**Background**

A maker of radio-controlled off-road cars, boats and small tracked robots needs a waterproof, high-torque digital servo for steering and for light arm joints. The vehicles run in mud and standing water, and linkages jam when they hit stones. Owners repair them at the trackside, with the horns and mounts they already have.

**Goals**

- Stall torque of 3.92 N m (40 kg cm) at 8.4 V, and at least 2.5 N m at 6.0 V.
- Unloaded speed of 353 degrees a second at 8.4 V.
- Work with 5 kg hung on a 25 mm horn, about 1.3 N m, in intermittent duty.
- Travel of 180 degrees, with end stops that hold the stall torque.
- Lost motion at the horn of no more than 1.5 degrees.
- Still works after 30 minutes under 1 m of water.
- A jammed linkage must not burn it out.
- A worn gear can be changed with hand tools, without touching the wiring.

**Constraints**

- 5,000 a year.
- No more than 95 g with its lead.
- It slides sideways into a bay 21 mm wide and sits on two rails, 41.5 mm apart and 5 mm thick. Below the rails there is 5 mm free beyond each rail's edge.
- From the rails' top face it may reach 31 mm down and 19 mm up.
- Rubber mounts for 4.5 mm holes sit on a 49.5 x 10 mm pattern. The output axis is 10 mm from the middle of that pattern, along its length.
- Existing horns have a 25-tooth, 5.9 mm spline and an M3 screw.
- Supply of 6.0 to 8.4 V and a pulse command, through a three-way plug at 2.54 mm pitch.

**Design reasoning**

## What 3.92 N m does inside a 21 mm bay

On a 25 mm horn, stall torque is a side force of 3.92 / 0.025 = 157 N. At the last gear mesh, on a pitch radius of 8.4 mm, it is 3.92 / 0.0084 = 467 N. That force sizes the posts, bearings and case. The 5 kg load needs 5 x 9.81 x 0.025 = 1.23 N m, about a third of stall. The working load is therefore taken as 1.3 N m. How often a jam on a stone brings stall isn't known yet, and must be asked of the buyer.

The body is 40.7 x 20.5 mm. A 17 mm motor stands upright at the end away from the output. Its 17.06 mm bore leaves 1.2 mm of outer wall, and 0.8 mm beside the nearest screw thread. The position sensor stands under the output, the gears lie on a deck above both, and the board lies flat below.

| Choice | Taken | Alternative | Why it loses |
|---|---|---|---|
| Reduction | four spur stages | three stages of 6.8 : 1 | on the last pair's 11.6 mm centres, the output wheel's pitch circle would be 20.2 mm across, which leaves no room for teeth and walls in a 20.5 mm body |
| Lower output bearing | inside the output wheel | between the deck and the output wheel | a 10 mm bearing there overlaps the first wheel by 1.3 mm |
| Case screws | four short ones from each side | four long ones right through | opening the gears would also release the bottom seal |
| Case material | aluminium 7075-T6 | glass-filled nylon | the centre post's tip bears on its seat at about 240 MPa |

## 317 : 1 on two posts

| Stage | Module | Teeth | Ratio |
|---|---|---|---|
| Motor to first wheel | 0.3 | 9 : 51 | 5.67 |
| First pinion to second wheel | 0.3 | 12 : 48 | 4 |
| Second pinion to third wheel | 0.3 | 10 : 50 | 5 |
| Third pinion to output | 0.4 | 15 : 42 | 2.8 |

The first and third gears share the 2 mm centre post; the second turns on a 1.5 mm end post. The end post stands almost over the motor shaft, on a tower that covers the motor pinion. The second wheel therefore has a hollow drum that turns round the tower with 0.25 mm a side.

The motor gives 17.5 mN m and 22,500 rpm at 8.4 V. With greased gears at an estimated 77% efficiency, and 3% lost in lead and bridge:

- 8.4 V: 17.5 x 317.3 x 0.77 x 0.97 = 4.15 N m, against 3.92.
- 6.0 V: 12.5 x 317.3 x 0.77 x 0.97 = 2.96 N m, against 2.5.
- Speed: 22,500 / 317.3 = 70.9 rpm, or 425 degrees a second, which the controller holds to 353.

## Posts, bearings and end stops

The centre post spans 7.8 mm between deck and top cover. At stall its foot carries 225 N, so the moment at the last mesh is 225 x 4.4 = 990 N mm, and the stress 990 / 0.785 = 1,260 MPa. That calls for a hardened needle roller. Without the cover the post is a cantilever at more than three times that stress, so the servo must not be loaded while open.

The output gear runs in two 6 x 10 x 2.5 mm bearings, 5.6 mm apart. With the horn force in its worst direction, the lower one carries about 570 N at stall and 190 N at 1.3 N m. Its static rating is about 200 N.

A 2 mm pin at 6.5 mm radius swings in a track in the top cover, on the side away from the third wheel. It stops the output at 96.5 degrees each way. At stall it pushes with 3.92 / 0.0065 = 603 N, about 290 MPa on the aluminium.

## Keeping water out

Metal seats set the squeeze of each ring, so screw torque doesn't.

- Case joints: 0.8 mm cord in a 0.6 mm gap.
- Output shaft: 1 mm cord, squeezed 15% between the 5.9 mm shaft and a 7.6 mm bore.
- Case screws: a 0.5 mm ring in a 0.4 mm recess under each head.
- Lead: a nitrile grommet with one hole per wire, squeezed in its notch and bedded in silicone.
- Horn screw: its hole is blind, with 2.8 mm of steel between it and the sensor's socket.

## Sensor, board and wires

The potentiometer's 3 mm shaft passes up through the lower bearing's spigot. Its split end is 2.1 mm across flats and springs into a 2.05 mm socket in the output gear, so the sensor adds no play there.

The motor's tags are soldered straight into the board. Three thin wires, with a loop, join the potentiometer to it, and three 22 AWG wires leave at the output end. No wire crosses a moving joint.

The controller estimates the winding's heat from the current and a thermistor, and holds it to 110 °C. In a stall it allows full current for 2 s at most, then 1.5 A, then 1 A.

## Pieces

At 5,000 a year, milling and hobbing from bar suit the case and gears. Of the metal pieces, only the output gear, with its spline and blind socket, earns a mould.

| Piece | Material | Process |
|---|---|---|
| Middle case, both covers | 7075-T6 | milled, tumbled, anodised; bearing and post seats masked |
| Motor pinion | brass C360 | turned, broached, hobbed |
| First wheel | 7075-T6 | turned, hobbed thin, hard anodised |
| Second and third wheels | 16MnCr5 | turned, broached, hobbed, case-hardened |
| First, second and third pinions | 16MnCr5 | turned, hobbed end to end, case-hardened, stubs ground |
| Output gear | 16MnCr5 | metal injection moulded, turned, hobbed, hardened, ground, plated |
| Control board | FR4 | etched, placed, reflowed |
| Insulating film | PET | die cut |
| Grommet | nitrile | compression moulded |
| Motor, potentiometer, bearings, posts, stop pin, O-rings, screws, lead with plug | as supplied | bought |

Each steel pinion is pressed into its wheel by its own teeth, ground down to a stub; one of each pair stays soft at the joint, and yields. Wheel and pinion can then each be hobbed without the other in the way.

## Assembly and repair

1. Slide the first gear sideways into the tower's slit, then push in the centre post and press in the end post.
2. Bed the motor in silicone from below and fit its screw before the silicone sets.
3. Fit the potentiometer, then the board with the grommet. Solder the motor's tags last.
4. Close the bottom cover, with the film and its ring.
5. From above, add the output gear, second gear, third gear, upper bearing, shaft ring, case ring and top cover.

For repair, once the horn is off, four screws free the top cover. The output and third gears lift out together, with both bearings still on the output gear, and then the second gear. A new output gear comes with its bearings and stop pin fitted. Pulling the centre post frees the first gear. The wiring stays shut in below. The assembly is drawn in this open state, with the cover beside it.

## Check against the brief

- **3.92 N m at 8.4 V, 2.5 N m at 6.0 V:** to be tested. The sums give 4.15 and 2.96 N m, but depend on the grease.
- **353 degrees a second:** to be tested. The motor's 425 is before the drag of grease and seal.
- **5 kg on a 25 mm horn:** to be tested for life. The lower bearing is close to its static rating.
- **180 degrees with stops:** travel met, with 193 degrees between the stops; the stops are to be tested, at stall and under impact.
- **Lost motion of 1.5 degrees:** to be tested; estimated at under 1.
- **30 minutes at 1 m:** to be tested.
- **Jammed linkage:** to be tested. Full torque lasts 2 s at most.
- **Gear change:** met for the first, second, third and output gears; missed for the motor pinion, which is bonded to a motor that is soldered to the board. Before release, either the buyer accepts the closed lower half, with motor, board and lead, as the spare part for it, or the motor must be made to come out without touching the wiring. The model doesn't have this change yet: its motor is still soldered to the board.
- **95 g:** met, at 82 g.
- **Bay and rails:** met. The body is 40.7 x 20.5 mm in 41.5 x 21, reaches 28 mm down (limit 31) and 16.5 mm up (limit 19), and its lead seal stands out 2.5 mm below the rails, which leaves at least 2.5 of the 5 mm for the 1.2 mm wires to turn.
- **Mounts, horns, plug:** met, with 4.5 mm holes on 49.5 x 10 mm, the output 10 mm from their middle, 25 teeth on 5.9 mm with an M3 thread, and three ways at 2.54 mm. Response to the pulse command, from 6.0 to 8.4 V, is to be tested.

Three weak spots stay open. At stall the bearings exceed their static rating. Tooth-root stresses are then estimated at 1,100 MPa in the last mesh and 1,400 MPa in the third, above their endurance limit. The third mesh's flanks may also mark. Repeated stalls will shorten the gears' life. Before release the output bearings must become ones that carry the stall load, such as plain bronze bushes, though their friction at stall, roughly 0.2 N m, could use up the torque margin at 8.4 V, so the torque must be tested with them. The last two meshes need wider teeth, or the buyer must set a number of stalls that they are then shown to last. The model has neither change yet.

design.py (build123d, millimetres) builds the pieces and their assembly, and ends with product, the parts list, where each made piece names the folder of its shop programs. Its other words: bodies: what moves as one, the first standing still; joins: how the copies of a body hold; joints: a tree, each at 0 in the pose drawn; couples: gears, screws, belts and cables; cables: drawn only; order: each copy with the way it comes from, and how far; show: about six seconds of the product at work; beside: lies by the product; yearly: how many are made in a year; spec: the ratings, loads, sizes and flows of such a product; drives: what moves each axis; tools: tool points with their payload. Part 1 of 2:

FILE: design.py
"""Waterproof 40 kg cm digital servo, with its top cover taken off and set down behind it."""
from collections import namedtuple
from math import acos, atan2, cos, degrees, pi, radians, sin, sqrt, tan

from build123d import *


# ---- Case. Heights count from the base; the three case parts and the grommet share that origin.
LENGTH, WIDTH, HEIGHT, CORNER_R = 40.7, 20.5, 38.5, 1.5
LAND_L, LAND_W, LAND_R = 38.9, 18.7, 1.3            # the deck and the bottom cover's lip, which the case rings hug
REBATE_PLAY = 0.05                                  # a side
CORD, JOINT_GAP = 0.8, 0.6                          # case rings, squeezed by a quarter
BOTTOM_TOP = 5.4
CASE_BOTTOM, CASE_TOP = BOTTOM_TOP + JOINT_GAP, 27.4
LIP_TOP = 6.8
DECK, PAD_TOP = 28.2, 29.4
PAD_X, PAD_Y = 13.7, 4.8                            # where the corner pads begin
PAD_HOLLOW_X, PAD_HOLLOW_R = 10.2, 8.9
EDGE, BLEND, LEAD_IN = 0.15, 0.2, 0.3
SCREW_X, SCREW_Y = 17.9, 7.8
SCREW_D, SCREW_PITCH, SCREW_L, SCREW_HOLE = 2, 0.4, 10, 2.2
HEAD_D, HEAD_H = 3.8, 1.4
BOTTOM_THREAD, PAD_THREAD = 6.2, 4.6
TAP_ROOM = 1.0                                      # drilled beyond each thread
NOTCH, NOTCH_H, NOTCH_R = 4.5, 2.4, 2
SCREW_CORD, GLAND_D, GLAND_H = 0.5, 3.2, 0.4        # ring under each screw head
SCREWS = [(sx * SCREW_X, sy * SCREW_Y) for sx in (-1, 1) for sy in (-1, 1)]

# ---- Rooms inside the case
BAY_X0, BAY_X1, BAY_Y, BAY_CUT, BAY_R, BAY_TOP = -8, 19.1, 8.8, 3.9, 3.2, 19.5
TRAY_X, TRAY_Y, TRAY_CUT, TRAY_R, TRAY_FLOOR = 18.65, 8.55, 4.2, 3.2, 1
WELL_CUT, WELL_TOP = 5.6, 3                         # under the board the tray's corners step in, to leave a wall behind each screw notch
BOARD_Z, BOARD_T, BOARD_X, BOARD_Y, BOARD_CUT = 3.3, 0.8, 18.3, 8.2, 4.2
BOARD_TOP = BOARD_Z + BOARD_T
RIB_X, RIB_Y, RIB_W = 1.5, 5.3, 4                   # a rib on each side of the bay ends in a pillar for the board
BOARD_SCREW_L, BOARD_THREAD = 5, 5
BOARD_SCREWS = [(RIB_X, side * RIB_Y) for side in (-1, 1)]
FILM_T, FILM_PLAY = 0.25, 0.3
EXIT_W, EXIT_TOP, LEAD_Z = 5.4, 10.8, 8.8           # notch for the lead
GROMMET_FLANGE, GROMMET_RIM, GROMMET_TAIL = 1, 0.6, 1.5
GROMMET_SQUEEZE, WIRE_GRIP = 0.3, 0.15              # on each face of its neck, and across each wire

# ---- Gears: 20 degree involutes, 317 : 1 in all
PRESSURE_ANGLE, BACKLASH = 20, 0.015
Gear = namedtuple("Gear", "module teeth shift backlash", defaults=[BACKLASH])
# The first wheel's teeth are cut thin, to leave room for their hard anodising and for the motor's play in its bore
MOTOR_PINION, WHEEL_1 = Gear(0.3, 9, 0.3), Gear(0.3, 51, -0.1, 0.06)
PINION_1, WHEEL_2 = Gear(0.3, 12, 0.45), Gear(0.3, 48, 0.1)
PINION_2, WHEEL_3 = Gear(0.3, 10, 0.35), Gear(0.3, 50, 0.2)
PINION_3, WHEEL_4 = Gear(0.4, 15, 0.45), Gear(0.4, 42, 0.05)
MOTOR_CENTRES, POST_CENTRES, OUT_CENTRES = 9.1, 9.15, 11.6
OUT_X = 10
CENTRE_Y, END_Y, MOTOR_Y = 1.2, 1.6, 0.5
CENTRE_X = OUT_X - sqrt(OUT_CENTRES ** 2 - CENTRE_Y ** 2)
END_X = CENTRE_X - sqrt(POST_CENTRES ** 2 - (END_Y - CENTRE_Y) ** 2)
MOTOR_X = CENTRE_X - sqrt(MOTOR_CENTRES ** 2 - (MOTOR_Y - CENTRE_Y) ** 2)
OUT, CENTRE, END, MOTOR = (OUT_X, 0), (CENTRE_X, CENTRE_Y), (END_X, END_Y), (MOTOR_X, MOTOR_Y)

# The posts are DIN 5402 needle rollers, a push fit in the cover and a running fit in the gears' finished bores.
# The end post is pressed into the deck
Post = namedtuple("Post", "d length seat cover_hole gear_bore")
CENTRE_POST, END_POST = Post(2, 11.8, 2.01, 2.03, 2.02), Post(1.5, 6.8, 1.48, 1.53, 1.55)
REAM_PILOT, REAM_ROOM = 1.6, 0.5                    # drilled beyond the centre post's reamed seats
POST_TOP = 37.4
WHEEL_1_Z, WHEEL_1_T = 28.5, 1
WHEEL_2_Z, WHEEL_2_T = 29.8, 1.2
WHEEL_3_Z, WHEEL_3_T = 34.4, 1.5
WHEEL_4_Z, WHEEL_4_T = 30.5, 3.5
DRUM_D, DRUM_TOP, DRUM_BORE, DRUM_ROOF = 9.5, 34.2, 7.9, 1.2
PINION_1_TOP, PINION_2_TOP = 31.2, 36.2
HUB_1_D, HUB_2_D, HUB_H = 3, 2.4, 0.15              # plain thrust hubs at both ends of the first two pinions, inside their roots
MOTOR_PINION_Z, MOTOR_PINION_T, MOTOR_PINION_PLAY = 27.2, 2.5, 0.02  # slips onto the shaft's flat, with retaining compound
# Each pinion's teeth are cut down to a stub, whose ground tips are tight in its wheel by grip. One of each pair stays soft, and yields.
# The first bites into a reamed hole like a knurl
Stub = namedtuple("Stub", "tips hole grip")
STUB_1, STUB_2, STUB_3 = Stub(4.03, 4, 0.03), Stub(3.3, 2.8, 0.015), Stub(6.5, 6.2, 0.02)
STUB_PLAY = 0.04                                    # across each keyed tooth
TOOTH_EDGE = 0.1

# ---- Deck bosses
TOWER_D, TOWER_TOP = 7.4, 32.8                      # stands over the motor pinion and carries the end post
SLIT_R, SLIT_H = 8.2, 1.6
PINION_ROOM_D, PINION_ROOM_TOP = 3.9, 30
BOSS_D, SPIGOT_TOP, SPIGOT_BORE = 7, 32.9, 3.03     # the reamed bore centres the potentiometer's shaft

# ---- Output shaft
BEARING_D, BEARING_OD, BEARING_W = 6, 10, 2.5       # MR106
INNER_RING_OD, OUTER_RING_ID, BALLS = 7.2, 8.9, 11
BEARING_GRIP, BEARING_PLAY = 0.006, 0.02            # tight on the output gear, a push fit in the case's bare seats
RELIEF_D, RELIEF_H = 8.8, 0.2                       # keeps a shoulder off the other ring
COLLAR_D, COLLAR_TOP = 6.8, 36.1
SHAFT_CORD = 1                                      # the shaft ring seals on the plain shaft between bearing and spline
SPLINE_TEETH, SPLINE_D, SPLINE_ROOT = 25, 5.9, 5.3  # 25T servo horn spline
TIP_LAND, ROOT_LAND, RUN_OUT = 0.1, 0.08, 0.6       # straight vee flanks; the grooves run out above the shaft ring
SPLINE_DRAFT = 0.25                                 # degrees: the spline is finer than any hob here, so it is moulded
SPLINE_Z, SHAFT_TOP, SPLINE_EDGE = 39.8, 44.5, 0.45
HORN_D, HORN_PITCH, HORN_THREAD, HORN_MOUTH = 3, 0.5, 5.5, 3.7      # M3 horn screw
SOCKET_L, SOCKET_W, SOCKET_R, SOCKET_TOP = 3.7, 2.05, 0.7, 35.2
PIN_D, PIN_L, PIN_R = 2, 5, 6.5
PIN_HOLE = 2.03                                     # the pin is bonded, so that it doesn't strain the bearing's seat beside it
POSE, TRAVEL = -20, 90

# ---- Motor and potentiometer
MOTOR_D, MOTOR_L, MOTOR_FACE, MOTOR_SHAFT, MOTOR_BORE = 17, 20, 24.7, 1.5, 17.06
MOTOR_CAP_D, MOTOR_CAP_L, MOTOR_NOSE_D, MOTOR_NOSE_L, NOSE_ROOM_D = 15.6, 2.5, 6, 0.8, 6.4
WINDING_D, WINDING_T, AIR_GAP, MOTOR_FLANGE = 14.4, 0.8, 0.25, 3.2
MOTOR_FLAT = 1.3                                    # across the shaft's flat
MOTOR_SCREW_D, MOTOR_SCREW_PITCH, MOTOR_SCREW_L, MOTOR_SCREW_R, MOTOR_THREAD = 1.6, 0.35, 3, 6.5, 2.4
MOTOR_SCREW_HOLE, MOTOR_HEAD_D, MOTOR_HEAD_ROOM, MOTOR_SCREW_Z = 1.7, 3, 3.2, 26
MOTOR_SCREW = (MOTOR_X, MOTOR_Y + MOTOR_SCREW_R)    # one screw clocks the motor, which fits one way round only
TAG_Y, TAG_L, TAG_HOLE = 5.5, 2, 1.5
POT_W, POT_R, POT_TOP, POT_PLAY = 11, 2.7, 25, 0.2  # it floats on its shaft until its screw is tightened
POT_BUSH_D, POT_BUSH_TOP, POT_SHAFT, POT_CONE = 4.4, 27.8, 3, 140
POT_FLATS, POT_SLIT_W, POT_SLIT_L = 2.1, 0.6, 5     # the shaft's split end springs into the socket, and leaves no play
POT_EAR_T, POT_SCREW_X, POT_SCREW_L, POT_THREAD = 1, 2.2, 4, 3.6
POT_TAG_Y, POT_TAG_L = 4.5, 2

# ---- Wires
LEAD_D, LEAD_PITCH, LEAD_HOLE, LEAD_X = 1.2, 1.5, 1, 14.4
POT_WIRE_D, POT_WIRE_HOLE, POT_WIRE_Y, PAD_PITCH = 0.8, 0.8, 6.6, 2
POT_WIRE_BEND, POT_WIRE_LOOP = 2.4, 8
PLUG_L, PLUG_W, PLUG_T, PLUG_PITCH = 14, 7.9, 2.6, 2.54             # three-way servo plug
LEAD_HOLES = [(LEAD_X, k * PAD_PITCH) for k in (-1, 0, 1)]          # ground, supply, signal
POT_HOLES = [(OUT_X + k * PAD_PITCH, POT_WIRE_Y) for k in (-1, 0, 1)]
TAG_HOLES = [(MOTOR_X, MOTOR_Y + k * TAG_Y) for k in (-1, 1)]

# ---- Top cover
RIM = CASE_TOP + JOINT_GAP
EAR_L, EAR_W, EAR_T, EAR_R = 54.4, 19, 2.5, 1.5
MOUNT_L, MOUNT_W, MOUNT_D, MOUNT_SLOT = 49.5, 10, 4.5, 2.6          # standard-size servo mounting pattern
TOP_NOTCH_Z, TOP_EDGE = 35.4, 0.5
CROWN_D, CROWN_TOP = 13, 40.5
GEAR_ROOM_X0, GEAR_ROOM_X1, GEAR_ROOM_R0, GEAR_ROOM_R1 = -18.45, 19.15, 7.75, 9.15
GEAR_ROOM_TOP, DRUM_ROOM_TOP, CEILING = 34.25, 34.5, 36.6
WHEEL_3_ROOM_R, DRUM_ROOM_R, PINION_2_ROOM_R = 8.1, 5.1, 2.6
END_PLAY, THRUST_D = 0.1, 4.5                       # the cover leaves each stack of gears this much to rise
THRUST_Z, PINION_2_ROOF, SEAT_TOP = WHEEL_3_Z + WHEEL_3_T + END_PLAY, PINION_2_TOP + END_PLAY, COLLAR_TOP + BEARING_W + END_PLAY
TRACK_W, TRACK_ANGLE, TRACK_TOP = 2.6, 94, 35.8
POST_HOLE_TOP, SEAT_MOUTH = 37.5, 11
SEAL_BORE, SEAL_TOP, SHAFT_HOLE = 7.6, 39.9, 6.2    # squeezes the shaft ring by 15%
# The cover finds the bearing first, 2.8 before it seats, then the rebate and the centre post, and the end post last
COVER_SEATS = [(CENTRE, CENTRE_POST.cover_hole, THRUST_Z, POST_HOLE_TOP, LEAD_IN), (END, END_POST.cover_hole, PINION_2_ROOF, POST_HOLE_TOP, BLEND),
               (OUT, BEARING_OD + BEARING_PLAY, TRACK_TOP, SEAT_TOP, LEAD_IN), (OUT, SEAL_BORE, SEAT_TOP, SEAL_TOP, BLEND)]
BENCH = Location((0, 0, 0), (0, 0, -38))            # the cover, its screws and the lead lie on the bench, along its Y
COVER_PLACE = BENCH * Location((-3, 48, -RIM), (0, 0, 90))

UP = (Align.CENTER, Align.CENTER, Align.MIN)
DOWN = (Align.CENTER, Align.CENTER, Align.MAX)


def level(z):
    return Plane.XY.offset(z)


def polar(r, angle):
    return r * cos(angle), r * sin(angle)


def tip_d(gear):
    return gear.module * (gear.teeth + 2 + 2 * gear.shift)


def root_d(gear):
    return gear.module * (gear.teeth - 2.5 + 2 * gear.shift)


def half_tooth(gear, r):
    """Half the angle that a tooth spans at radius r."""
    a, pitch_r = radians(PRESSURE_ANGLE), gear.module * gear.teeth / 2
    thick = gear.module * (pi / 2 + 2 * gear.shift * tan(a)) - gear.backlash
    b = acos(min(1, pitch_r * cos(a) / r))
    return thick / (2 * pitch_r) + (tan(a) - a) - (tan(b) - b)


def teeth(gear):
    """A gear's outline, with one tooth on +X; the tips reach just past the turned blank."""
    root, tip, step = root_d(gear) / 2, (tip_d(gear) + BACKLASH) / 2, 2 * pi / gear.teeth
    radii = [root + (tip - root) * k / 4 for k in range(5)]
    flank = [(r, half_tooth(gear, r)) for r in radii]
    with BuildSketch() as outline:
        with BuildLine():
            for k in range(gear.teeth):
                rising = [polar(r, k * step - half) for r, half in flank]
                falling = [polar(r, k * step + half) for r, half in reversed(flank)]
                Spline(*rising)
                RadiusArc(rising[-1], falling[0], -tip)
                Spline(*falling)
                RadiusArc(falling[-1], polar(root, (k + 1) * step - flank[0][1]), -root)
        make_face()
    return outline.sketch


def stub_hole(pinion, stub):
    """Corners of the broached hole that grips the tips of a pinion's stub teeth, and keys their flanks."""
    inner, outer = stub.hole / 2, (stub.tips - stub.grip) / 2
    sides = [(inner, -1), (outer, -1), (outer, 0), (outer, 1), (inner, 1)]
    return [polar(r, 2 * pi * k / pinion.teeth + side * (half_tooth(pinion, r) + STUB_PLAY / (2 * r)))
            for k in range(pinion.teeth) for r, side in sides]


def vee(angle=0):
    """Corners of one groove of the horn spline."""
    root, tip = ROOT_LAND / SPLINE_ROOT, pi / SPLINE_TEETH - TIP_LAND / SPLINE_D
    return [polar(d / 2, angle + off) for d, off in ((SPLINE_D, -tip), (SPLINE_ROOT, -root), (SPLINE_ROOT, root), (SPLINE_D, tip))]


def turned(profile):
    """Half a section through the Z axis, from (radius, height) corners."""
    with BuildSketch(Plane.XZ) as half:
        Polygon(*profile, align=None)
    return half.sketch


def octagon(x, y, cut):
    return [(x, y - cut), (x - cut, y), (cut - x, y), (-x, y - cut), (-x, cut - y), (cut - x, -y), (x - cut, -y), (x, cut - y)]


def rounded(corners, radius):
    with BuildSketch() as shape:
        Polygon(*corners, align=None)
        fillet(shape.vertices(), radius)
    return shape.sketch


def edges_at(part, z):
    return part.edges().filter_by(Plane.XY).filter_by_position(Axis.Z, z - 0.001, z + 0.001)


def circle_at(part, d, z):
    return edges_at(part, z).filter_by(GeomType.CIRCLE).filter_by(lambda edge: abs(2 * edge.radius - d) < 0.001)


def notches():
    """The four corner notches that take the screw heads."""
    with BuildSketch() as four:
        with GridLocations(LENGTH, WIDTH, 2, 2):
            RectangleRounded(2 * NOTCH, 2 * NOTCH, NOTCH_R)
    return four.sketch


def pads():
    with BuildSketch() as four:
        RectangleRounded(LAND_L, LAND_W, LAND_R)
        Rectangle(2 * PAD_X, WIDTH, mode=Mode.SUBTRACT)
        Rectangle(LENGTH, 2 * PAD_Y, mode=Mode.SUBTRACT)
        with GridLocations(2 * PAD_HOLLOW_X, 0, 2, 1):
            Circle(PAD_HOLLOW_R, mode=Mode.SUBTRACT)
    return four.sketch


def rebate():
    with BuildSketch() as shape:
        RectangleRounded(LAND_L + 2 * REBATE_PLAY, LAND_W + 2 * REBATE_PLAY, LAND_R + REBATE_PLAY)
    return shape.sketch


def bay_end(x0):
    """The bay's outline, from x0 to the output end."""
    return [(BAY_X1, BAY_CUT), (BAY_X1 - BAY_Y + BAY_CUT, BAY_Y), (x0, BAY_Y), (x0, -BAY_Y), (BAY_X1 - BAY_Y + BAY_CUT, -BAY_Y), (BAY_X1, -BAY_CUT)]


def bay():
    """The room for the potentiometer and the wires; it runs into the motor bore."""
    with BuildSketch() as room:
        Polygon(*bay_end(BAY_X0), align=None)
        for x, y in BOARD_SCREWS:
            SlotCenterPoint((x, 2 * y), (x, y), RIB_W, mode=Mode.SUBTRACT)
        fillet([corner for corner in room.vertices() if abs(corner.Y) > BAY_Y - EDGE or corner.X > OUT_X], BAY_R)
    return room.sketch


def tray(cut):
    return rounded(octagon(TRAY_X, TRAY_Y, cut), TRAY_R)


def gear_room():
    with BuildSketch() as room:
        with Locations((GEAR_ROOM_X0, 0)):
            Rectangle(GEAR_ROOM_X1 - GEAR_ROOM_X0, LAND_W, align=(Align.MIN, Align.CENTER))
        fillet(room.vertices().group_by(Axis.X)[0], GEAR_ROOM_R0)
        fillet(room.vertices().group_by(Axis.X)[-1], GEAR_ROOM_R1)
    return room.sketch


def make_middle_case():
    with BuildPart() as case:
        with BuildSketch(level(CASE_BOTTOM)):
            RectangleRounded(LENGTH, WIDTH, CORNER_R)
        extrude(amount=CASE_TOP - CASE_BOTTOM)
        # Deck and corner pads
        with BuildSketch(level(CASE_TOP)):
            RectangleRounded(LAND_L, LAND_W, LAND_R)
        extrude(amount=DECK - CASE_TOP)
        with BuildSketch(level(DECK)):
            add(pads())
        extrude(amount=PAD_TOP - DECK)
        chamfer(edges_at(case, PAD_TOP), EDGE)
        # Tower over the motor pinion, and the output boss with the lower bearing's spigot
        with Locations((*END, DECK)):
            Cylinder(TOWER_D / 2, TOWER_TOP - DECK, align=UP)
        with Locations((*OUT, DECK)):
            Cylinder(BOSS_D / 2, WHEEL_4_Z - DECK, align=UP)
            Cylinder((BEARING_D - BEARING_PLAY) / 2, SPIGOT_TOP - DECK, align=UP)
        chamfer(edges_at(case, TOWER_TOP) + edges_at(case, SPIGOT_TOP), LEAD_IN)
        with Locations((CENTRE_X - SLIT_R, END_Y, DECK)):
            Box(TOWER_D, 2 * TOWER_D, SLIT_H, align=(Align.MIN, Align.CENTER, Align.MIN), mode=Mode.SUBTRACT)
        # Seats of the posts, and threads for the top cover
        for post, axis, face in ((CENTRE_POST, CENTRE, DECK), (END_POST, END, TOWER_TOP)):
            with Locations((*axis, face)):
                CounterSinkHole(post.seat / 2, post.seat / 2 + EDGE, face - POST_TOP + post.length, 90)
        with Locations((*CENTRE, POST_TOP - CENTRE_POST.length)):
            Cylinder(REAM_PILOT / 2, REAM_ROOM, align=DOWN, mode=Mode.SUBTRACT)
        with Locations([(x, y, PAD_TOP) for x, y in SCREWS]):
            CounterSinkHole(SCREW_D / 2, SCREW_D / 2 + EDGE, PAD_THREAD, 90)
            Cylinder((SCREW_D - SCREW_PITCH) / 2, PAD_THREAD + TAP_ROOM, align=DOWN, mode=Mode.SUBTRACT)
        # Hole for the motor's screw
        with Locations((*MOTOR_SCREW, DECK)):
            CounterBoreHole(MOTOR_SCREW_HOLE / 2, MOTOR_HEAD_ROOM / 2, DECK - MOTOR_SCREW_Z, DECK - MOTOR_FACE)
        # From below: rebate, bay, pillars, motor bore, potentiometer pocket and lead notch
        with BuildSketch(level(CASE_BOTTOM)):
            add(rebate())
        extrude(amount=LIP_TOP - CASE_BOTTOM, mode=Mode.SUBTRACT)
        with BuildSketch(level(BAY_TOP)):
            add(bay())
        extrude(amount=-BAY_TOP, mode=Mode.SUBTRACT)
        with Locations([(x, y, BOARD_TOP) for x, y in BOARD_SCREWS]):
            Cylinder(RIB_W / 2, LIP_TOP - BOARD_TOP, align=UP)
        with Locations(Location((*MOTOR, LIP_TOP), (180, 0, 0))):
            CounterSinkHole(MOTOR_BORE / 2, MOTOR_BORE / 2 + BLEND, MOTOR_FACE - LIP_TOP, 90)
        with Locations(MOTOR):
            Cylinder(NOSE_ROOM_D / 2, MOTOR_FACE + MOTOR_NOSE_L + RELIEF_H, align=UP, mode=Mode.SUBTRACT)
            Cylinder(PINION_ROOM_D / 2, PINION_ROOM_TOP, align=UP, mode=Mode.SUBTRACT)
        with BuildSketch(level(BAY_TOP)):
            with Locations(OUT):
                RectangleRounded(POT_W + POT_PLAY, POT_W + POT_PLAY, POT_R)
        extrude(amount=POT_TOP + RELIEF_H - BAY_TOP, mode=Mode.SUBTRACT)
        with Locations(Location((*OUT, POT_BUSH_TOP + RELIEF_H), (180, 0, 0))):
            CounterSinkHole(SPIGOT_BORE / 2, (POT_BUSH_D + POT_PLAY) / 2, SPIGOT_TOP - POT_BUSH_TOP, POT_CONE)
        with Locations(OUT):
            Cylinder((POT_BUSH_D + POT_PLAY) / 2, POT_BUSH_TOP + RELIEF_H, align=UP, mode=Mode.SUBTRACT)
        with Locations((LENGTH / 2, 0)):
            Box(2 * NOTCH, EXIT_W, EXIT_TOP, align=UP, mode=Mode.SUBTRACT)
        for places, face, length in ((SCREWS, LIP_TOP, BOTTOM_THREAD), (BOARD_SCREWS, BOARD_TOP, BOARD_THREAD)):
            with Locations([Location((x, y, face), (180, 0, 0)) for x, y in places]):
                CounterSinkHole(SCREW_D / 2, SCREW_D / 2 + EDGE, length, 90)
                Cylinder((SCREW_D - SCREW_PITCH) / 2, length + TAP_ROOM, align=DOWN, mode=Mode.SUBTRACT)
        with Locations((POT_SCREW_X, 0, BAY_TOP)):
            Cylinder(SCREW_D / 2, POT_THREAD, align=UP, mode=Mode.SUBTRACT)
            Cylinder((SCREW_D - SCREW_PITCH) / 2, DECK - BAY_TOP, align=UP, mode=Mode.SUBTRACT)
    return case.part


def make_bottom_cover():
    with BuildPart() as cover:
        with BuildSketch():
            RectangleRounded(LENGTH, WIDTH, CORNER_R)
        extrude(amount=BOTTOM_TOP)
        # The lip bears in the middle case's rebate, and so sets the ring's squeeze
        with BuildSketch(level(BOTTOM_TOP)):
            RectangleRounded(LAND_L, LAND_W, LAND_R)
        extrude(amount=LIP_TOP - BOTTOM_TOP)
        chamfer(edges_at(cover, LIP_TOP), LEAD_IN)
        extrude(notches(), NOTCH_H, mode=Mode.SUBTRACT)
        # The tray stands clear of the board all round, and its well clear of the notches
        for floor, cut in ((WELL_TOP, TRAY_CUT), (TRAY_FLOOR, WELL_CUT)):
            with BuildSketch(level(floor)):
                add(tray(cut))
            extrude(amount=LIP_TOP, mode=Mode.SUBTRACT)
        with Locations(SCREWS):
            Cylinder(SCREW_HOLE / 2, LIP_TOP, align=UP, mode=Mode.SUBTRACT)
            Cylinder(GLAND_D / 2, NOTCH_H + GLAND_H, align=UP, mode=Mode.SUBTRACT)
    return cover.part


def ears():
    with BuildSketch() as plate:
        RectangleRounded(EAR_L, EAR_W, EAR_R)
        with GridLocations(MOUNT_L, MOUNT_W, 2, 2):
            Circle(MOUNT_D / 2, mode=Mode.SUBTRACT)
        with GridLocations(EAR_L, MOUNT_W, 2, 2):
            Rectangle(EAR_L - MOUNT_L, MOUNT_SLOT, mode=Mode.SUBTRACT)
    return plate.sketch


def stop_track():
    """The sector in which the stop pin swings; its two ends are the hard stops."""
    with BuildSketch() as track:
        with BuildLine(mode=Mode.PRIVATE) as swing:
            CenterArc(OUT, PIN_R, -TRACK_ANGLE, 2 * TRACK_ANGLE)
        SlotArc(swing.line.edge(), TRACK_W)
        with BuildLine():
            arc = CenterArc(OUT, PIN_R, -TRACK_ANGLE, 2 * TRACK_ANGLE)
            Polyline(arc @ 1, OUT, arc @ 0)
        make_face()
        for end in (-1, 1):
            with Locations(Location(OUT, end * TRACK_ANGLE)):
                Rectangle(PIN_R, TRACK_W, align=(Align.MIN, Align.CENTER))
    return track.sketch


def make_top_cover():
    with BuildPart() as cover:
        with BuildSketch(level(RIM)):
            RectangleRounded(LENGTH, WIDTH, CORNER_R)
        extrude(amount=HEIGHT - RIM)
        with Locations((*OUT, HEIGHT)):
            Cylinder(CROWN_D / 2, CROWN_TOP - HEIGHT, align=UP)
        chamfer(cover.faces().filter_by(Plane.XY).group_by(Axis.Z)[-2][0].outer_wire().edges() + edges_at(cover, CROWN_TOP), TOP_EDGE)
        with BuildSketch(level(RIM)):
            add(ears())
        extrude(amount=EAR_T)
        with BuildSketch(level(TOP_NOTCH_Z)):
            add(notches())
        extrude(amount=HEIGHT, mode=Mode.SUBTRACT)
        with Locations([(x, y, TOP_NOTCH_Z) for x, y in SCREWS]):
            CounterBoreHole(SCREW_HOLE / 2, GLAND_D / 2, GLAND_H)
        # The rebate's corners bear on the deck's pads
        with BuildSketch(level(RIM)):
            add(rebate())
        extrude(amount=PAD_TOP - RIM, mode=Mode.SUBTRACT)
        chamfer(cover.faces().sort_by(Axis.Z)[0].inner_wires()[0].edges(), EDGE)
        with BuildSketch(level(RIM)):
            add(gear_room())
        extrude(amount=GEAR_ROOM_TOP - RIM, mode=Mode.SUBTRACT)
        with BuildSketch(level(RIM)):
            add(stop_track())
            with Locations(OUT):
                Circle(SEAT_MOUTH / 2)
        extrude(amount=TRACK_TOP - RIM, mode=Mode.SUBTRACT)
        # Rooms for the third wheel, the drum and the second pinion, with a thrust boss and the posts' seats
        with Locations(CENTRE):
            Cylinder(WHEEL_3_ROOM_R, CEILING, align=UP, mode=Mode.SUBTRACT)
        with Locations(END):
            Cylinder(DRUM_ROOM_R, DRUM_ROOM_TOP, align=UP, mode=Mode.SUBTRACT)
            Cylinder(PINION_2_ROOM_R, PINION_2_ROOF, align=UP, mode=Mode.SUBTRACT)
        with Locations((*CENTRE, THRUST_Z)):
            Cylinder(THRUST_D / 2, CEILING - THRUST_Z, align=UP)
        # Then the seat of the upper MR106 bearing, and the shaft ring's gland, whose lead-in also clears the inner ring
        for axis, d, face, top, lead_in in COVER_SEATS:
            with Locations(Location((*axis, face), (180, 0, 0))):
                CounterSinkHole(d / 2, d / 2 + lead_in, top - face, 90)
        with Locations(CENTRE):
            Cylinder(REAM_PILOT / 2, POST_HOLE_TOP + REAM_ROOM, align=UP, mode=Mode.SUBTRACT)
        with Locations(OUT):
            Cylinder(SHAFT_HOLE / 2, CROWN_TOP, align=UP, mode=Mode.SUBTRACT)
    return cover.part


def disc_profile(gear, thick):
    r = tip_d(gear) / 2
    return [(0, 0), (r - TOOTH_EDGE, 0), (r, TOOTH_EDGE), (r, thick - TOOTH_EDGE), (r - TOOTH_EDGE, thick), (0, thick)]


def toothed(gear, profile):
    with BuildPart() as part:
        revolve(turned(profile), Axis.Z)
        extrude(teeth(gear), max(z for _, z in profile), mode=Mode.INTERSECT)
    return part.part


def make_first_wheel():
    """The pinion enters from height 0."""
    with BuildPart() as wheel:
        add(toothed(WHEEL_1, disc_profile(WHEEL_1, WHEEL_1_T)))
        with Locations(Rot(180, 0, 0)):
            CounterSinkHole(STUB_1.hole / 2, STUB_1.hole / 2 + TOOTH_EDGE, WHEEL_1_T, 90)
    return wheel.part


def drum_profile():
    """The second wheel's drum is hollow, to clear the tower."""
    r, bore, top = DRUM_D / 2, DRUM_BORE / 2, DRUM_TOP - WHEEL_2_Z
    return [(0, top - DRUM_ROOF), (bore, top - DRUM_ROOF), (bore, 0), *disc_profile(WHEEL_2, WHEEL_2_T)[1:-1],
            (r, WHEEL_2_T), (r, top - LEAD_IN), (r - LEAD_IN, top), (0, top)]


def make_second_wheel():
    top = DRUM_TOP - WHEEL_2_Z
    with BuildPart() as wheel:
        add(toothed(WHEEL_2, drum_profile()))
        fillet(circle_at(wheel, DRUM_D, WHEEL_2_T), BLEND)
        with Locations((0, 0, top)):
            CounterSinkHole(STUB_2.hole / 2 - TOOTH_EDGE, STUB_2.hole / 2 + EDGE, top, 90)
        with BuildSketch():
            Polygon(*stub_hole(PINION_2, STUB_2), align=None)
        extrude(amount=top, mode=Mode.SUBTRACT)
    return wheel.part


def make_third_wheel():
    with BuildPart() as wheel:
        add(toothed(WHEEL_3, disc_profile(WHEEL_3, WHEEL_3_T)))
        with Locations(Rot(180, 0, 0)):
            CounterSinkHole(STUB_3.hole / 2 - TOOTH_EDGE, STUB_3.hole / 2 + TOOTH_EDGE, WHEEL_3_T, 90)
        with BuildSketch():
            Polygon(*stub_hole(PINION_3, STUB_3), align=None)
        extrude(amount=WHEEL_3_T, mode=Mode.SUBTRACT)
    return wheel.part


def pinion_profile(gear, stub, post, stub_z, shoulder, length, hub_d=0):
    """From the stub's end, at height 0, to the other end, and back through the bore."""
    r, s, bore, hub = tip_d(gear) / 2, stub.tips / 2, post.gear_bore / 2, hub_d / 2
    end = length - HUB_H if hub else length
    outside = [(s - EDGE, stub_z), (s, stub_z + EDGE), (s, shoulder), (r, shoulder), (r, end - EDGE), (r - EDGE, end)]
    if hub:
        outside = [(hub, 0), (hub, stub_z), *outside, (hub, length)]
    return [(bore, EDGE), (bore + EDGE, 0), *outside, (bore + EDGE, length), (bore, length - EDGE)]


# The third pinion needs no hubs: the first pinion's hub and the cover's boss bear inside its roots.
PINION_1_PROFILE = pinion_profile(PINION_1, STUB_1, CENTRE_POST, WHEEL_1_Z - DECK, WHEEL_1_Z + WHEEL_1_T - DECK, PINION_1_TOP - DECK, HUB_1_D)
PINION_2_PROFILE = pinion_profile(PINION_2, STUB_2, END_POST, DRUM_TOP - DRUM_ROOF - TOWER_TOP, DRUM_TOP - TOWER_TOP, PINION_2_TOP - TOWER_TOP, HUB_2_D)
PINION_3_PROFILE = pinion_profile(PINION_3, STUB_3, CENTRE_POST, 0, WHEEL_3_T, WHEEL_3_Z + WHEEL_3_T - PINION_1_TOP)


def make_first_pinion():
    return toothed(PINION_1, PINION_1_PROFILE)


def make_second_pinion():
    return toothed(PINION_2, PINION_2_PROFILE)


def make_third_pinion():
    return toothed(PINION_3, PINION_3_PROFILE)


def flatted(play=0):
    """The section of the motor shaft's end, with its flat toward +X."""
    with BuildSketch() as section:
        Circle((MOTOR_SHAFT + play) / 2)
        split(bisect_by=Plane.YZ.offset(MOTOR_FLAT - (MOTOR_SHAFT - play) / 2), keep=Keep.BOTTOM)
    return section.sketch


def make_motor_pinion():
    mouth = (MOTOR_SHAFT + MOTOR_PINION_PLAY) / 2 + TOOTH_EDGE
    with BuildPart() as pinion:
        add(toothed(MOTOR_PINION, disc_profile(MOTOR_PINION, MOTOR_PINION_T)))
        extrude(flatted(MOTOR_PINION_PLAY), MOTOR_PINION_T, mode=Mode.SUBTRACT)
        Cone(mouth, 0, mouth, align=UP, mode=Mode.SUBTRACT)
    return pinion.part


def make_output_gear():
    r, journal, shaft = tip_d(WHEEL_4) / 2, (BEARING_D + BEARING_GRIP) / 2, SPLINE_D / 2
    collar, spline, top = COLLAR_TOP - WHEEL_4_Z, SPLINE_Z - WHEEL_4_Z, SHAFT_TOP - WHEEL_4_Z
    tip = shaft - (top - SPLINE_EDGE - spline) * tan(radians(SPLINE_DRAFT))
    with BuildPart() as gear:
        # Wheel, collar, the upper bearing's journal with its lead-in, and the shaft
        add(toothed(WHEEL_4, [(0, 0), (r - LEAD_IN, 0), (r, LEAD_IN), (r, WHEEL_4_T - LEAD_IN), (r - LEAD_IN, WHEEL_4_T),
                              (COLLAR_D / 2, WHEEL_4_T), (COLLAR_D / 2, collar), (journal, collar), (journal, collar + BEARING_W),
                              (shaft, collar + BEARING_W + BLEND), (shaft, spline), (tip, top - SPLINE_EDGE), (tip - SPLINE_EDGE, top), (0, top)]))
        fillet(circle_at(gear, COLLAR_D, WHEEL_4_T), BLEND)
        # 25T spline for the horn, with its run-out and M3 thread
        with BuildSketch(level(spline)):
            with PolarLocations(0, SPLINE_TEETH):
                Polygon(*vee()[::-1], (SPLINE_D, 0), align=None)
        extrude(amount=top - spline, taper=-SPLINE_DRAFT, mode=Mode.SUBTRACT)
        with Locations((0, 0, spline)):
            Cone(shaft, SPLINE_ROOT / 2 - ROOT_LAND, RUN_OUT, align=UP)
        with Locations((0, 0, top)):
            CounterSinkHole(HORN_D / 2, HORN_MOUTH / 2, HORN_THREAD, 90)
            Cylinder((HORN_D - HORN_PITCH) / 2, HORN_THREAD + TAP_ROOM, align=DOWN, mode=Mode.SUBTRACT)
        # Seat of the lower MR106 bearing, and the socket for the potentiometer's shaft
        seat = (BEARING_OD - BEARING_GRIP) / 2
        revolve(turned([(0, 0), (seat + EDGE, 0), (seat, EDGE), (seat, BEARING_W), (RELIEF_D / 2, BEARING_W),
                        (RELIEF_D / 2, BEARING_W + RELIEF_H), (0, BEARING_W + RELIEF_H)]), Axis.Z, mode=Mode.SUBTRACT)
        with BuildSketch():
            RectangleRounded(SOCKET_L, SOCKET_W, SOCKET_R)
        extrude(amount=SOCKET_TOP - WHEEL_4_Z, mode=Mode.SUBTRACT)
        chamfer(edges_at(gear, BEARING_W + RELIEF_H) - circle_at(gear, RELIEF_D, BEARING_W + RELIEF_H), LEAD_IN)
        with Locations((PIN_R, 0, WHEEL_4_T)):
            Hole(PIN_HOLE / 2)
    return gear.part


def make_board():
    with BuildPart() as board:
        with BuildSketch():
            Polygon(*octagon(BOARD_X, BOARD_Y, BOARD_CUT), align=None)
            for holes, d in ((TAG_HOLES, TAG_HOLE), (LEAD_HOLES, LEAD_HOLE), (POT_HOLES, POT_WIRE_HOLE), (BOARD_SCREWS, SCREW_HOLE)):
                with Locations(holes):
                    Circle(d / 2, mode=Mode.SUBTRACT)
        extrude(amount=BOARD_T)
    return board.part


FILM_CORNERS = octagon(TRAY_X - FILM_PLAY, TRAY_Y - FILM_PLAY, WELL_CUT)


def make_insulating_film():
    with BuildPart() as film:
        extrude(rounded(FILM_CORNERS, TRAY_R), FILM_T)
    return film.part


def wire_ways():
    """One hole for each wire of the lead, a little tight on it."""
    with BuildSketch() as three:
        with GridLocations(LEAD_PITCH, 0, 3, 1):
            Circle((LEAD_D - WIRE_GRIP) / 2)
    return three.sketch


def make_grommet():
    """Its neck is squeezed between the notch and the bottom cover's lip; a flange lies on each side of the wall.
    Its tongue stands proud of the case's rim, so that the case ring keeps its squeeze across the notch."""
    wall, flange_w, flange_top = LENGTH / 2, EXIT_W + 2 * GROMMET_RIM, EXIT_TOP + GROMMET_RIM
    neck_w, sole, tongue = EXIT_W + 2 * GROMMET_SQUEEZE, LIP_TOP - GROMMET_SQUEEZE, CASE_BOTTOM - GROMMET_SQUEEZE
    blocks = [(BAY_X1 - GROMMET_FLANGE, BAY_X1, flange_w, sole, flange_top),
              (BAY_X1, wall, neck_w, sole, EXIT_TOP + GROMMET_SQUEEZE),
              (LAND_L / 2, wall, neck_w, tongue, sole),
              (wall, wall + GROMMET_FLANGE, flange_w, tongue, flange_top)]
    with BuildPart() as grommet:
        for x0, x1, width, z0, z1 in blocks:
            with Locations((x0, 0, z0)):
                Box(x1 - x0, width, z1 - z0, align=(Align.MIN, Align.CENTER, Align.MIN))
        mouth = Plane(origin=(wall + GROMMET_FLANGE, 0, LEAD_Z), x_dir=(0, 1, 0), z_dir=(1, 0, 0))
        with BuildSketch(mouth):
            SlotOverall(flange_w, EXIT_TOP - LIP_TOP)
        extrude(amount=GROMMET_TAIL, taper=10)
        with BuildSketch(mouth):
            add(wire_ways())
        extrude(amount=NOTCH, both=True, mode=Mode.SUBTRACT)
    return grommet.part


# ---- Bought parts
def make_case_ring():
    """An O-ring, stretched round the deck or the lip."""
    with BuildPart() as ring:
        with BuildSketch(mode=Mode.PRIVATE) as path:
            RectangleRounded(LAND_L + CORD, LAND_W + CORD, LAND_R + CORD / 2)
        with BuildSketch(Plane.YZ):
            with Locations(((LAND_W + CORD) / 2, 0)):
                Circle(CORD / 2)
        sweep(path=path.sketch.wire())
    return ring.part


def o_ring(bore, cord):
    with BuildPart() as ring:
        Torus((bore + cord) / 2, cord / 2)
    return ring.part


def make_shaft_ring():
    """As stretched onto the shaft."""
    return o_ring(SPLINE_D, SHAFT_CORD)


def make_screw_ring():
    return o_ring(SCREW_D, SCREW_CORD)


def pin(d, length):
    with BuildPart() as part:
        Cylinder(d / 2, length, align=UP)
        chamfer(part.edges().filter_by(GeomType.CIRCLE), d / 10)
    return part.part


def make_centre_post():
    return pin(CENTRE_POST.d, CENTRE_POST.length)


def make_end_post():
    return pin(END_POST.d, END_POST.length)


def make_stop_pin():
    return pin(PIN_D, PIN_L)


def socket_screw(length, head_h, knurls=0, d=SCREW_D, head_d=HEAD_D):
    key, key_depth, knurl = 1.5, 0.6 * head_h, 0.08
    with BuildPart() as screw:
        Cylinder(head_d / 2, head_h, align=UP)
        Cylinder(d / 2, length, align=DOWN)
        chamfer(edges_at(screw, head_h) + edges_at(screw, -length), EDGE)
        with BuildSketch(level(head_h)):
            RegularPolygon(key / 2, 6, major_radius=False)
            if knurls:
                with PolarLocations(head_d / 2, knurls):
                    RegularPolygon(knurl, 4)
        extrude(amount=-key_depth, mode=Mode.SUBTRACT)
    return screw.part


def make_case_screw():
    return socket_screw(SCREW_L, HEAD_H, knurls=30)


def make_potentiometer_screw():
    return socket_screw(POT_SCREW_L, SCREW_D)


def make_board_screw():
    return socket_screw(BOARD_SCREW_L, HEAD_H)


def make_motor_screw():
    return socket_screw(MOTOR_SCREW_L, MOTOR_SCREW_D, d=MOTOR_SCREW_D, head_d=MOTOR_HEAD_D)


def make_bearing_inner_ring():
    """With the ribbon cage and its ball pockets, which lie sunk between the rings."""
    a, b, cage, sunk, pocket_r, pocket_w = BEARING_D / 2, INNER_RING_OD / 2, OUTER_RING_ID / 2 - 0.03, 0.9, 0.9, 0.55
    with BuildPart() as ring:
        revolve(turned([(a, 0), (b, 0), (b, sunk), (cage, sunk), (cage, BEARING_W - sunk), (b, BEARING_W - sunk), (b, BEARING_W), (a, BEARING_W)]), Axis.Z)
        chamfer(ring.edges().filter_by(GeomType.CIRCLE).group_by(SortBy.RADIUS)[0], EDGE)
        with Locations((0, 0, BEARING_W / 2)), PolarLocations((b + cage) / 2, BALLS):
            Cylinder(pocket_r, pocket_w, rotation=(0, 90, 0))
    return ring.part


def make_bearing_outer_ring():
    with BuildPart() as ring:
        Cylinder(BEARING_OD / 2, BEARING_W, align=UP)
        chamfer(ring.edges().filter_by(GeomType.CIRCLE), EDGE)
        Hole(OUTER_RING_ID / 2)
    return ring.part


def winding(air):
    """The rotor's hollow winding and its commutator, which turn round the fixed magnet."""
    inner, outer, floor = WINDING_D / 2 - WINDING_T - air, WINDING_D / 2 + air, MOTOR_CAP_L + WINDING_T - MOTOR_L
    return [(0, floor + WINDING_T + air), (inner, floor + WINDING_T + air), (inner, air - MOTOR_FLANGE), (outer, air - MOTOR_FLANGE),
            (outer, floor - air), (MOTOR_SHAFT + air, floor - air), (MOTOR_SHAFT + air, 1 - MOTOR_L), (0, 1 - MOTOR_L)]


def make_motor():
    """Can, magnet, brush cap and tags; the origin is the middle of the front face."""
    with BuildPart() as motor:
        Cylinder(MOTOR_D / 2, MOTOR_L - MOTOR_CAP_L, align=DOWN)
        chamfer(edges_at(motor, 0), LEAD_IN)
        Cylinder(MOTOR_CAP_D / 2, MOTOR_L, align=DOWN)
        Cylinder(MOTOR_NOSE_D / 2, MOTOR_NOSE_L, align=UP)
        with Locations((0, -TAG_Y, -MOTOR_L), (0, TAG_Y, -MOTOR_L)):
            Box(1, 0.5, TAG_L, align=DOWN)
        Hole(MOTOR_SHAFT / 2 + 0.02, MOTOR_L - 1)
        with Locations((0, MOTOR_SCREW_R)):
            Hole(MOTOR_SCREW_D / 2, MOTOR_THREAD)
        revolve(turned(winding(AIR_GAP)), Axis.Z, mode=Mode.SUBTRACT)
    return motor.part


def make_motor_rotor():
    """The end of the shaft's flat stops the pinion, in the mouth of its bore."""
    shoulder, tip = MOTOR_PINION_Z + TOOTH_EDGE - MOTOR_FACE, MOTOR_PINION_Z + MOTOR_PINION_T - MOTOR_FACE
    with BuildPart() as rotor:
        revolve(turned(winding(0)), Axis.Z)
        Cylinder(MOTOR_SHAFT / 2, MOTOR_L - MOTOR_CAP_L, align=DOWN)
        Cylinder(MOTOR_SHAFT / 2, shoulder, align=UP)
        extrude(flatted(), tip)
        chamfer(edges_at(rotor, tip), EDGE)
    return rotor.part


def make_potentiometer():
    """The origin is on its axis, in the face of the mounting ear."""
    ear = POT_SCREW_X - OUT_X
    with BuildPart() as pot:
        with BuildSketch():
            RectangleRounded(POT_W, POT_W, POT_R)
        extrude(amount=POT_TOP - BAY_TOP)
        with BuildSketch():
            RectangleRounded(POT_W, POT_W, POT_R)
            SlotCenterPoint((ear / 2, 0), (ear, 0), HEAD_D + LEAD_IN)
            with Locations((ear, 0)):
                Circle(SCREW_HOLE / 2, mode=Mode.SUBTRACT)
        extrude(amount=-POT_EAR_T)
        Cylinder(POT_BUSH_D / 2, POT_BUSH_TOP - BAY_TOP, align=UP)
        with Locations([(k * PAD_PITCH, POT_TAG_Y, -POT_EAR_T) for k in (-1, 0, 1)]):
            Box(1, 0.3, POT_TAG_L, align=DOWN)
        Cylinder(POT_SHAFT / 2 + 0.02, POT_BUSH_TOP - BAY_TOP, align=UP, mode=Mode.SUBTRACT)
    return pot.part


def make_potentiometer_shaft():
    top = SOCKET_TOP - RELIEF_H - BAY_TOP
    with BuildPart() as shaft:
        Cylinder(POT_SHAFT / 2, top, align=UP)
        with Locations([(0, side * POT_FLATS, SPIGOT_TOP - BAY_TOP) for side in (-1, 1)]):
            Box(POT_SHAFT, POT_FLATS, top, align=UP, mode=Mode.SUBTRACT)
        chamfer(edges_at(shaft, top), LEAD_IN)
        with Locations((0, 0, top)):
            Box(2 * POT_SHAFT, POT_SLIT_W, POT_SLIT_L, align=DOWN, mode=Mode.SUBTRACT)
    return shaft.part


def make_plug():
    """The wires enter at the origin, along +X; two bevels key it."""
    with BuildPart() as plug:
        Box(PLUG_L, PLUG_W, PLUG_T, align=(Align.MIN, Align.CENTER, Align.MIN))
        chamfer(plug.edges().filter_by(Axis.X).group_by(Axis.Z)[-1], 0.6)
        with Locations([(PLUG_L, k * PLUG_PITCH, PLUG_T / 2) for k in (-1, 0, 1)]):
            Box(PLUG_L, 1, 1, mode=Mode.SUBTRACT)
    return plug.part


def meshed(angle, gear, at, other, other_at):
    """The angle at which the other gear's teeth lie in this one's gaps."""
    line = degrees(atan2(other_at[1] - at[1], other_at[0] - at[0]))
    return line + 180 + (180 + (line - angle) * gear.teeth) / other.teeth


TURN_3 = meshed(POSE, WHEEL_4, OUT, PINION_3, CENTRE)
TURN_2 = meshed(TURN_3, WHEEL_3, CENTRE, PINION_2, END)
TURN_1 = meshed(TURN_2, WHEEL_2, END, PINION_1, CENTRE)
TURN_MOTOR = meshed(TURN_1, WHEEL_1, CENTRE, MOTOR_PINION, MOTOR)
PLUG_PLACE = BENCH * Location((-19, 40, 0), (0, 0, -90))


def on(axis, z, turn=0):
    return Location((*axis, z), (0, 0, turn))

def lead_wire(k):
    """One wire of the lead: from the board through the grommet, round the top cover on the bench, to the plug."""
    side, lying = k * LEAD_PITCH, LEAD_D / 2
    stations = [Location((BAY_X1 - GROMMET_FLANGE, 0, LEAD_Z)), Location((LENGTH / 2 + GROMMET_FLANGE + GROMMET_TAIL, 0, LEAD_Z)),
                *[BENCH * Location(at, (0, 0, heading)) for at, heading in (
                    ((19.5, 20.5, LEAD_Z), 90), ((16, 42, lying), 90), ((16, 66, lying), 90), ((-1.5, 83.5, lying), 180), ((-19, 66, lying), 270), ((-19, 54, lying), 270))]]
    points = [place * Location((0, side, 0)) for place in stations] + [PLUG_PLACE * Location((0, k * PLUG_PITCH, PLUG_T / 2))]
    return [["case", [*LEAD_HOLES[k + 1], BOARD_TOP], [0, 0, 1]], *[["case", list(p.position), list(p.x_axis.direction)] for p in points]]


def sensor_wire(k):
    """From a tag of the potentiometer to the board, in a loop that lets the board lie beside the case."""
    x, tag, r = OUT_X + k * PAD_PITCH, BAY_TOP - POT_EAR_T - POT_TAG_L, POT_WIRE_BEND
    loop = [((0, 0), (0, -1)), ((-r, -r), (-1, 0)), ((-POT_WIRE_LOOP, -r), (-1, 0)), ((-POT_WIRE_LOOP - r, -2 * r), (0, -1)),
            ((-POT_WIRE_LOOP, -3 * r), (1, 0)), ((-r, -3 * r), (1, 0))]
    return [*[["case", [x, POT_TAG_Y + y, tag + z], [0, *way]] for (y, z), way in loop],
            ["case", [*POT_HOLES[k + 1], BOARD_TOP], [0, 0, -1]]]


if __name__ == "__main__":
    case_ring, screw, screw_ring = make_case_ring(), make_case_screw(), make_screw_ring()
    inner_ring, outer_ring, board_screw = make_bearing_inner_ring(), make_bearing_outer_ring(), make_board_screw()
    assembly = Compound(children=[
        Location() * make_middle_case(),  # Middle case-1
        Location() * make_bottom_cover(),  # Bottom cover-1
        Location((0, 0, BOTTOM_TOP + JOINT_GAP / 2)) * case_ring,  # Case ring-1
        Location((0, 0, CASE_TOP + CORD / 2)) * case_ring,  # Case ring-2
        *[Location((x, y, NOTCH_H), (180, 0, 0)) * screw for x, y in SCREWS],  # Case screw
        *[Location((x, y, NOTCH_H + GLAND_H / 2)) * screw_ring for x, y in SCREWS],  # Screw ring
        Location((0, 0, TRAY_FLOOR)) * make_insulating_film(),  # Insulating film-1
        Location((0, 0, BOARD_Z)) * make_board(),  # Control board-1
        *[Location((x, y, BOARD_Z), (180, 0, 0)) * board_screw for x, y in BOARD_SCREWS],  # Board screw
        Location() * make_grommet(),  # Grommet-1
        PLUG_PLACE * make_plug(),  # Plug-1
        on(MOTOR, MOTOR_FACE) * make_motor(),  # Motor-1
        on(MOTOR, MOTOR_FACE, TURN_MOTOR) * make_motor_rotor(),  # Motor rotor-1
        on(MOTOR, MOTOR_PINION_Z, TURN_MOTOR) * make_motor_pinion(),  # Motor pinion-1
        on(MOTOR_SCREW, MOTOR_SCREW_Z) * make_motor_screw(),  # Motor screw-1
        on(OUT, BAY_TOP) * make_potentiometer(),  # Potentiometer-1
        on(OUT, BAY_TOP, POSE) * make_potentiometer_shaft(),  # Potentiometer shaft-1
        Location((POT_SCREW_X, 0, BAY_TOP - POT_EAR_T), (180, 0, 0)) * make_potentiometer_screw(),  # Potentiometer screw-1
        on(CENTRE, POST_TOP - CENTRE_POST.length) * make_centre_post(),  # Centre post-1
        on(END, POST_TOP - END_POST.length) * make_end_post(),  # End post-1
        on(CENTRE, WHEEL_1_Z + WHEEL_1_T, TURN_1) * Rot(180, 0, 0) * make_first_wheel(),  # First wheel-1
        on(CENTRE, DECK, TURN_1) * make_first_pinion(),  # First pinion-1
        on(END, WHEEL_2_Z, TURN_2) * make_second_wheel(),  # Second wheel-1
        on(END, TOWER_TOP, TURN_2) * make_second_pinion(),  # Second pinion-1
        on(CENTRE, WHEEL_3_Z, TURN_3) * make_third_wheel(),  # Third wheel-1
        on(CENTRE, WHEEL_3_Z + WHEEL_3_T, TURN_3) * Rot(180, 0, 0) * make_third_pinion(),  # Third pinion-1
        on(OUT, WHEEL_4_Z, POSE) * make_output_gear(),  # Output gear-1
        on(OUT, WHEEL_4_Z, POSE) * Pos(PIN_R, 0) * make_stop_pin(),  # Stop pin-1
        *[on(OUT, z) * inner_ring for z in (WHEEL_4_Z, COLLAR_TOP)],  # Bearing inner ring
        *[on(OUT, z) * outer_ring for z in (WHEEL_4_Z, COLLAR_TOP)],  # Bearing outer ring
        on(OUT, COLLAR_TOP + BEARING_W + SHAFT_CORD / 2) * make_shaft_ring(),  # Shaft ring-1
        COVER_PLACE * make_top_cover(),  # Top cover-1
        *[COVER_PLACE * Pos(x, y, RIM + SCREW_L) * screw for x, y in SCREWS],  # Case screw
        *[BENCH * Pos(10, 36 + 5 * k, SCREW_CORD / 2) * screw_ring for k in range(4)],  # Screw ring
    ])

BLUE, CASE_ALLOY, GEAR_STEEL = "#1560f0 anodised aluminium", "aluminium 7075-T6", "case-hardening steel 16MnCr5"
BEARING = "ball bearing MR106 6 x 10 x 2.5"
MOTOR_UNIT = "coreless DC motor 17 x 20, 8.4 V, intermittent duty, 22500 rpm, 17.5 mNm and 5 A at stall, flatted shaft, tapped face"
POT_UNIT = "servo potentiometer 5k, 11 mm, 270 degrees, split flatted shaft"
GREASE = "MoS2 extreme-pressure grease NLGI 2"      # 0.5 g on posts, thrust hubs and teeth, for a friction of 0.1 or less


def copies(name, numbers):
    return [f"{name}-{n}" for n in numbers]


def hinge(name, body, axis, z, **more):
    return {"name": name, "type": "hinge", "on": "case", "moves": body, "at": [*axis, z], "axis": [0, 0, 1], **more}


def above(*names, travel=15):
    return {"put": list(names), "from": [0, 0, 1], "travel": travel}


def below(*names, travel=15):
    return {"put": list(names), "from": [0, 0, -1], "travel": travel}


product = {
    "name": "Waterproof 40 kg cm digital servo, top cover off",
    "yearly": 5000,
    "pieces": {
        "Middle case": {"folder": "middle_case", "material": CASE_ALLOY, "finish": BLUE},
        "Bottom cover": {"folder": "bottom_cover", "material": CASE_ALLOY, "finish": BLUE},
        "Top cover": {"folder": "top_cover", "material": CASE_ALLOY, "finish": BLUE},
        "Motor pinion": {"folder": "motor_pinion", "material": "brass C360", "finish": "brass"},
        "First wheel": {"folder": "first_wheel", "material": "aluminium 7075-T6", "finish": "#26282e anodised aluminium"},
        "First pinion": {"folder": "first_pinion", "material": GEAR_STEEL, "finish": "#77726e steel"},
        "Second wheel": {"folder": "second_wheel", "material": GEAR_STEEL, "finish": "#77726e steel"},
        "Second pinion": {"folder": "second_pinion", "material": GEAR_STEEL, "finish": "#77726e steel"},
        "Third wheel": {"folder": "third_wheel", "material": GEAR_STEEL, "finish": "#77726e steel"},
        "Third pinion": {"folder": "third_pinion", "material": GEAR_STEEL, "finish": "#77726e steel"},
        "Output gear": {"folder": "output_gear", "material": GEAR_STEEL, "finish": "nickel"},
        "Control board": {"folder": "control_board", "material": "FR4", "finish": "green plastic"},
        "Insulating film": {"folder": "insulating_film", "material": "PET", "finish": "white plastic"},
        "Grommet": {"folder": "grommet", "material": "rubber NBR", "finish": "black rubber"},
        "Motor": {"bought": MOTOR_UNIT, "material": "steel", "finish": "nickel", "grams": 19,
                  "threads": [{"male": False, "d": MOTOR_SCREW_D, "pitch": MOTOR_SCREW_PITCH, "from": [0, MOTOR_SCREW_R, 0], "to": [0, MOTOR_SCREW_R, -MOTOR_THREAD]}]},
        "Motor rotor": {"bought": MOTOR_UNIT, "material": "copper", "finish": "copper", "grams": 3},
        "Potentiometer": {"bought": POT_UNIT, "material": "PBT-GF30", "finish": "black plastic", "grams": 1.3},
        "Potentiometer shaft": {"bought": POT_UNIT, "material": "brass", "finish": "brass", "grams": 0.8},
        "Bearing inner ring": {"bought": BEARING, "material": "bearing steel 100Cr6", "finish": "steel", "grams": 0.3},
        "Bearing outer ring": {"bought": BEARING, "material": "bearing steel 100Cr6", "finish": "steel", "grams": 0.3},
        "Centre post": {"bought": f"hardened needle roller DIN 5402 2 x 11.8, fitted with {GREASE}", "material": "bearing steel 100Cr6", "finish": "steel", "grams": 0.29},
        "End post": {"bought": f"hardened needle roller DIN 5402 1.5 x 6.8, fitted with {GREASE}", "material": "bearing steel 100Cr6", "finish": "steel", "grams": 0.09},
        "Stop pin": {"bought": "hardened dowel pin ISO 8734 2 x 5", "material": "bearing steel 100Cr6", "finish": "steel", "grams": 0.12},
        "Case screw": {"bought": "low-head socket screw M2 x 10, knurled, black stainless, with locking patch", "material": "stainless steel 304", "finish": "blackened steel", "grams": 0.3,
                       "threads": [{"male": True, "d": SCREW_D, "pitch": SCREW_PITCH, "from": [0, 0, -1], "to": [0, 0, -SCREW_L]}]},
        "Potentiometer screw": {"bought": "ISO4762 M2x4", "finish": "blackened steel"},
        "Motor screw": {"bought": "ISO4762 M1.6x3", "finish": "blackened steel"},
        "Board screw": {"bought": "low-head socket screw M2 x 5, stainless, with locking patch", "material": "stainless steel 304", "finish": "steel", "grams": 0.2,
                        "threads": [{"male": True, "d": SCREW_D, "pitch": SCREW_PITCH, "from": [0, 0, 0], "to": [0, 0, -BOARD_SCREW_L]}]},
        "Case ring": {"bought": "O-ring 35 x 0.8 NBR, stretched", "material": "rubber NBR", "finish": "black rubber", "grams": 0.07},
        "Shaft ring": {"bought": "O-ring 5.5 x 1 NBR, stretched, fitted with silicone grease", "material": "rubber NBR", "finish": "black rubber", "grams": 0.03},
        "Screw ring": {"bought": "ORING 2x0.5", "material": "rubber NBR", "finish": "black rubber"},
        "Plug": {"bought": "keyed three-way 2.54 servo plug, 8.4 V supply and signal, on its 22 AWG lead", "material": "PA6", "finish": "black plastic", "grams": 3},
    },
    # With the top cover off nothing holds the upper bearing's outer ring, so it is listed with the shaft; in service it stands still
    "bodies": {
        "case": ["Middle case-1"],
        "output": ["Output gear-1", "Stop pin-1", "Bearing outer ring-1", "Bearing inner ring-2", "Bearing outer ring-2", "Shaft ring-1", "Potentiometer shaft-1"],
        "third gear": ["Third wheel-1", "Third pinion-1"],
        "second gear": ["Second wheel-1", "Second pinion-1"],
        "first gear": ["First wheel-1", "First pinion-1"],
        "rotor": ["Motor rotor-1", "Motor pinion-1"],
    },
    # Silicone adhesive beds the motor and the grommet; retaining compound holds the motor pinion and the stop pin.
    # The motor's and the potentiometer's screws have thread locker.
    "joins": [
        ["Centre post-1", "Middle case-1", "rests"], ["End post-1", "Middle case-1", "press"],
        ["Motor-1", "Middle case-1", "glue"], ["Grommet-1", "Middle case-1", "glue"],
        ["Control board-1", "Motor-1", "solder"], ["Insulating film-1", "Bottom cover-1", "glue"],
        ["Motor pinion-1", "Motor rotor-1", "glue"], ["First pinion-1", "First wheel-1", "press"],
        ["Second pinion-1", "Second wheel-1", "press"], ["Third pinion-1", "Third wheel-1", "press"],
        ["Stop pin-1", "Output gear-1", "glue"], ["Bearing outer ring-1", "Output gear-1", "press"], ["Bearing inner ring-2", "Output gear-1", "press"],
        # No press fits: until the top cover squeezes them, these O-rings grip their seats by their own stretch
        ["Case ring-2", "Middle case-1", "press"], ["Shaft ring-1", "Output gear-1", "press"],
    ],
    # With the top cover off only their weight keeps the gears on; the cover holds the posts' tips and the upper bearing, and has the hard stops at 96.5 degrees each way.
    "joints": [
        hinge("output", "output", OUT, WHEEL_4_Z, range=[-TRAVEL - POSE, TRAVEL - POSE]),
        hinge("third gear", "third gear", CENTRE, WHEEL_3_Z),
        hinge("second gear", "second gear", END, DRUM_TOP),
        hinge("first gear", "first gear", CENTRE, WHEEL_1_Z),
        hinge("rotor", "rotor", MOTOR, MOTOR_FACE),
    ],
    "couples": [
        {"follows": "third gear", "drive": "output", "ratio": -WHEEL_4.teeth / PINION_3.teeth, "between": ["Third pinion-1", "Output gear-1"]},
        {"follows": "second gear", "drive": "third gear", "ratio": -WHEEL_3.teeth / PINION_2.teeth, "between": ["Second pinion-1", "Third wheel-1"]},
        {"follows": "first gear", "drive": "second gear", "ratio": -WHEEL_2.teeth / PINION_1.teeth, "between": ["First pinion-1", "Second wheel-1"]},
        {"follows": "rotor", "drive": "first gear", "ratio": -WHEEL_1.teeth / MOTOR_PINION.teeth, "between": ["Motor pinion-1", "First wheel-1"]},
    ],
    # Greased, the train is 77% efficient. At 6.0 V: 12.5 mN m x 317 x 0.77, less 3% in lead and bridge, is 2.96 N m; 16070 rpm / 317 is 304 degrees a second.
    # At 8.4 V the same sums give 4.15 N m and 425 degrees a second, which the controller holds to the ratings. The peak is a stall figure, not a working load.
    "drives": [{"joint": "output", "by": ["Motor-1", "Motor rotor-1"], "rated": 1.3, "peak": 3.92, "speed": 353, "brake": False}],
    # No horn is fitted: the payload is 5 kg on a 25 mm horn, and is put on the spline
    "tools": [{"on": "Output gear-1", "at": [*OUT, SHAFT_TOP], "payload_kg": 5}],
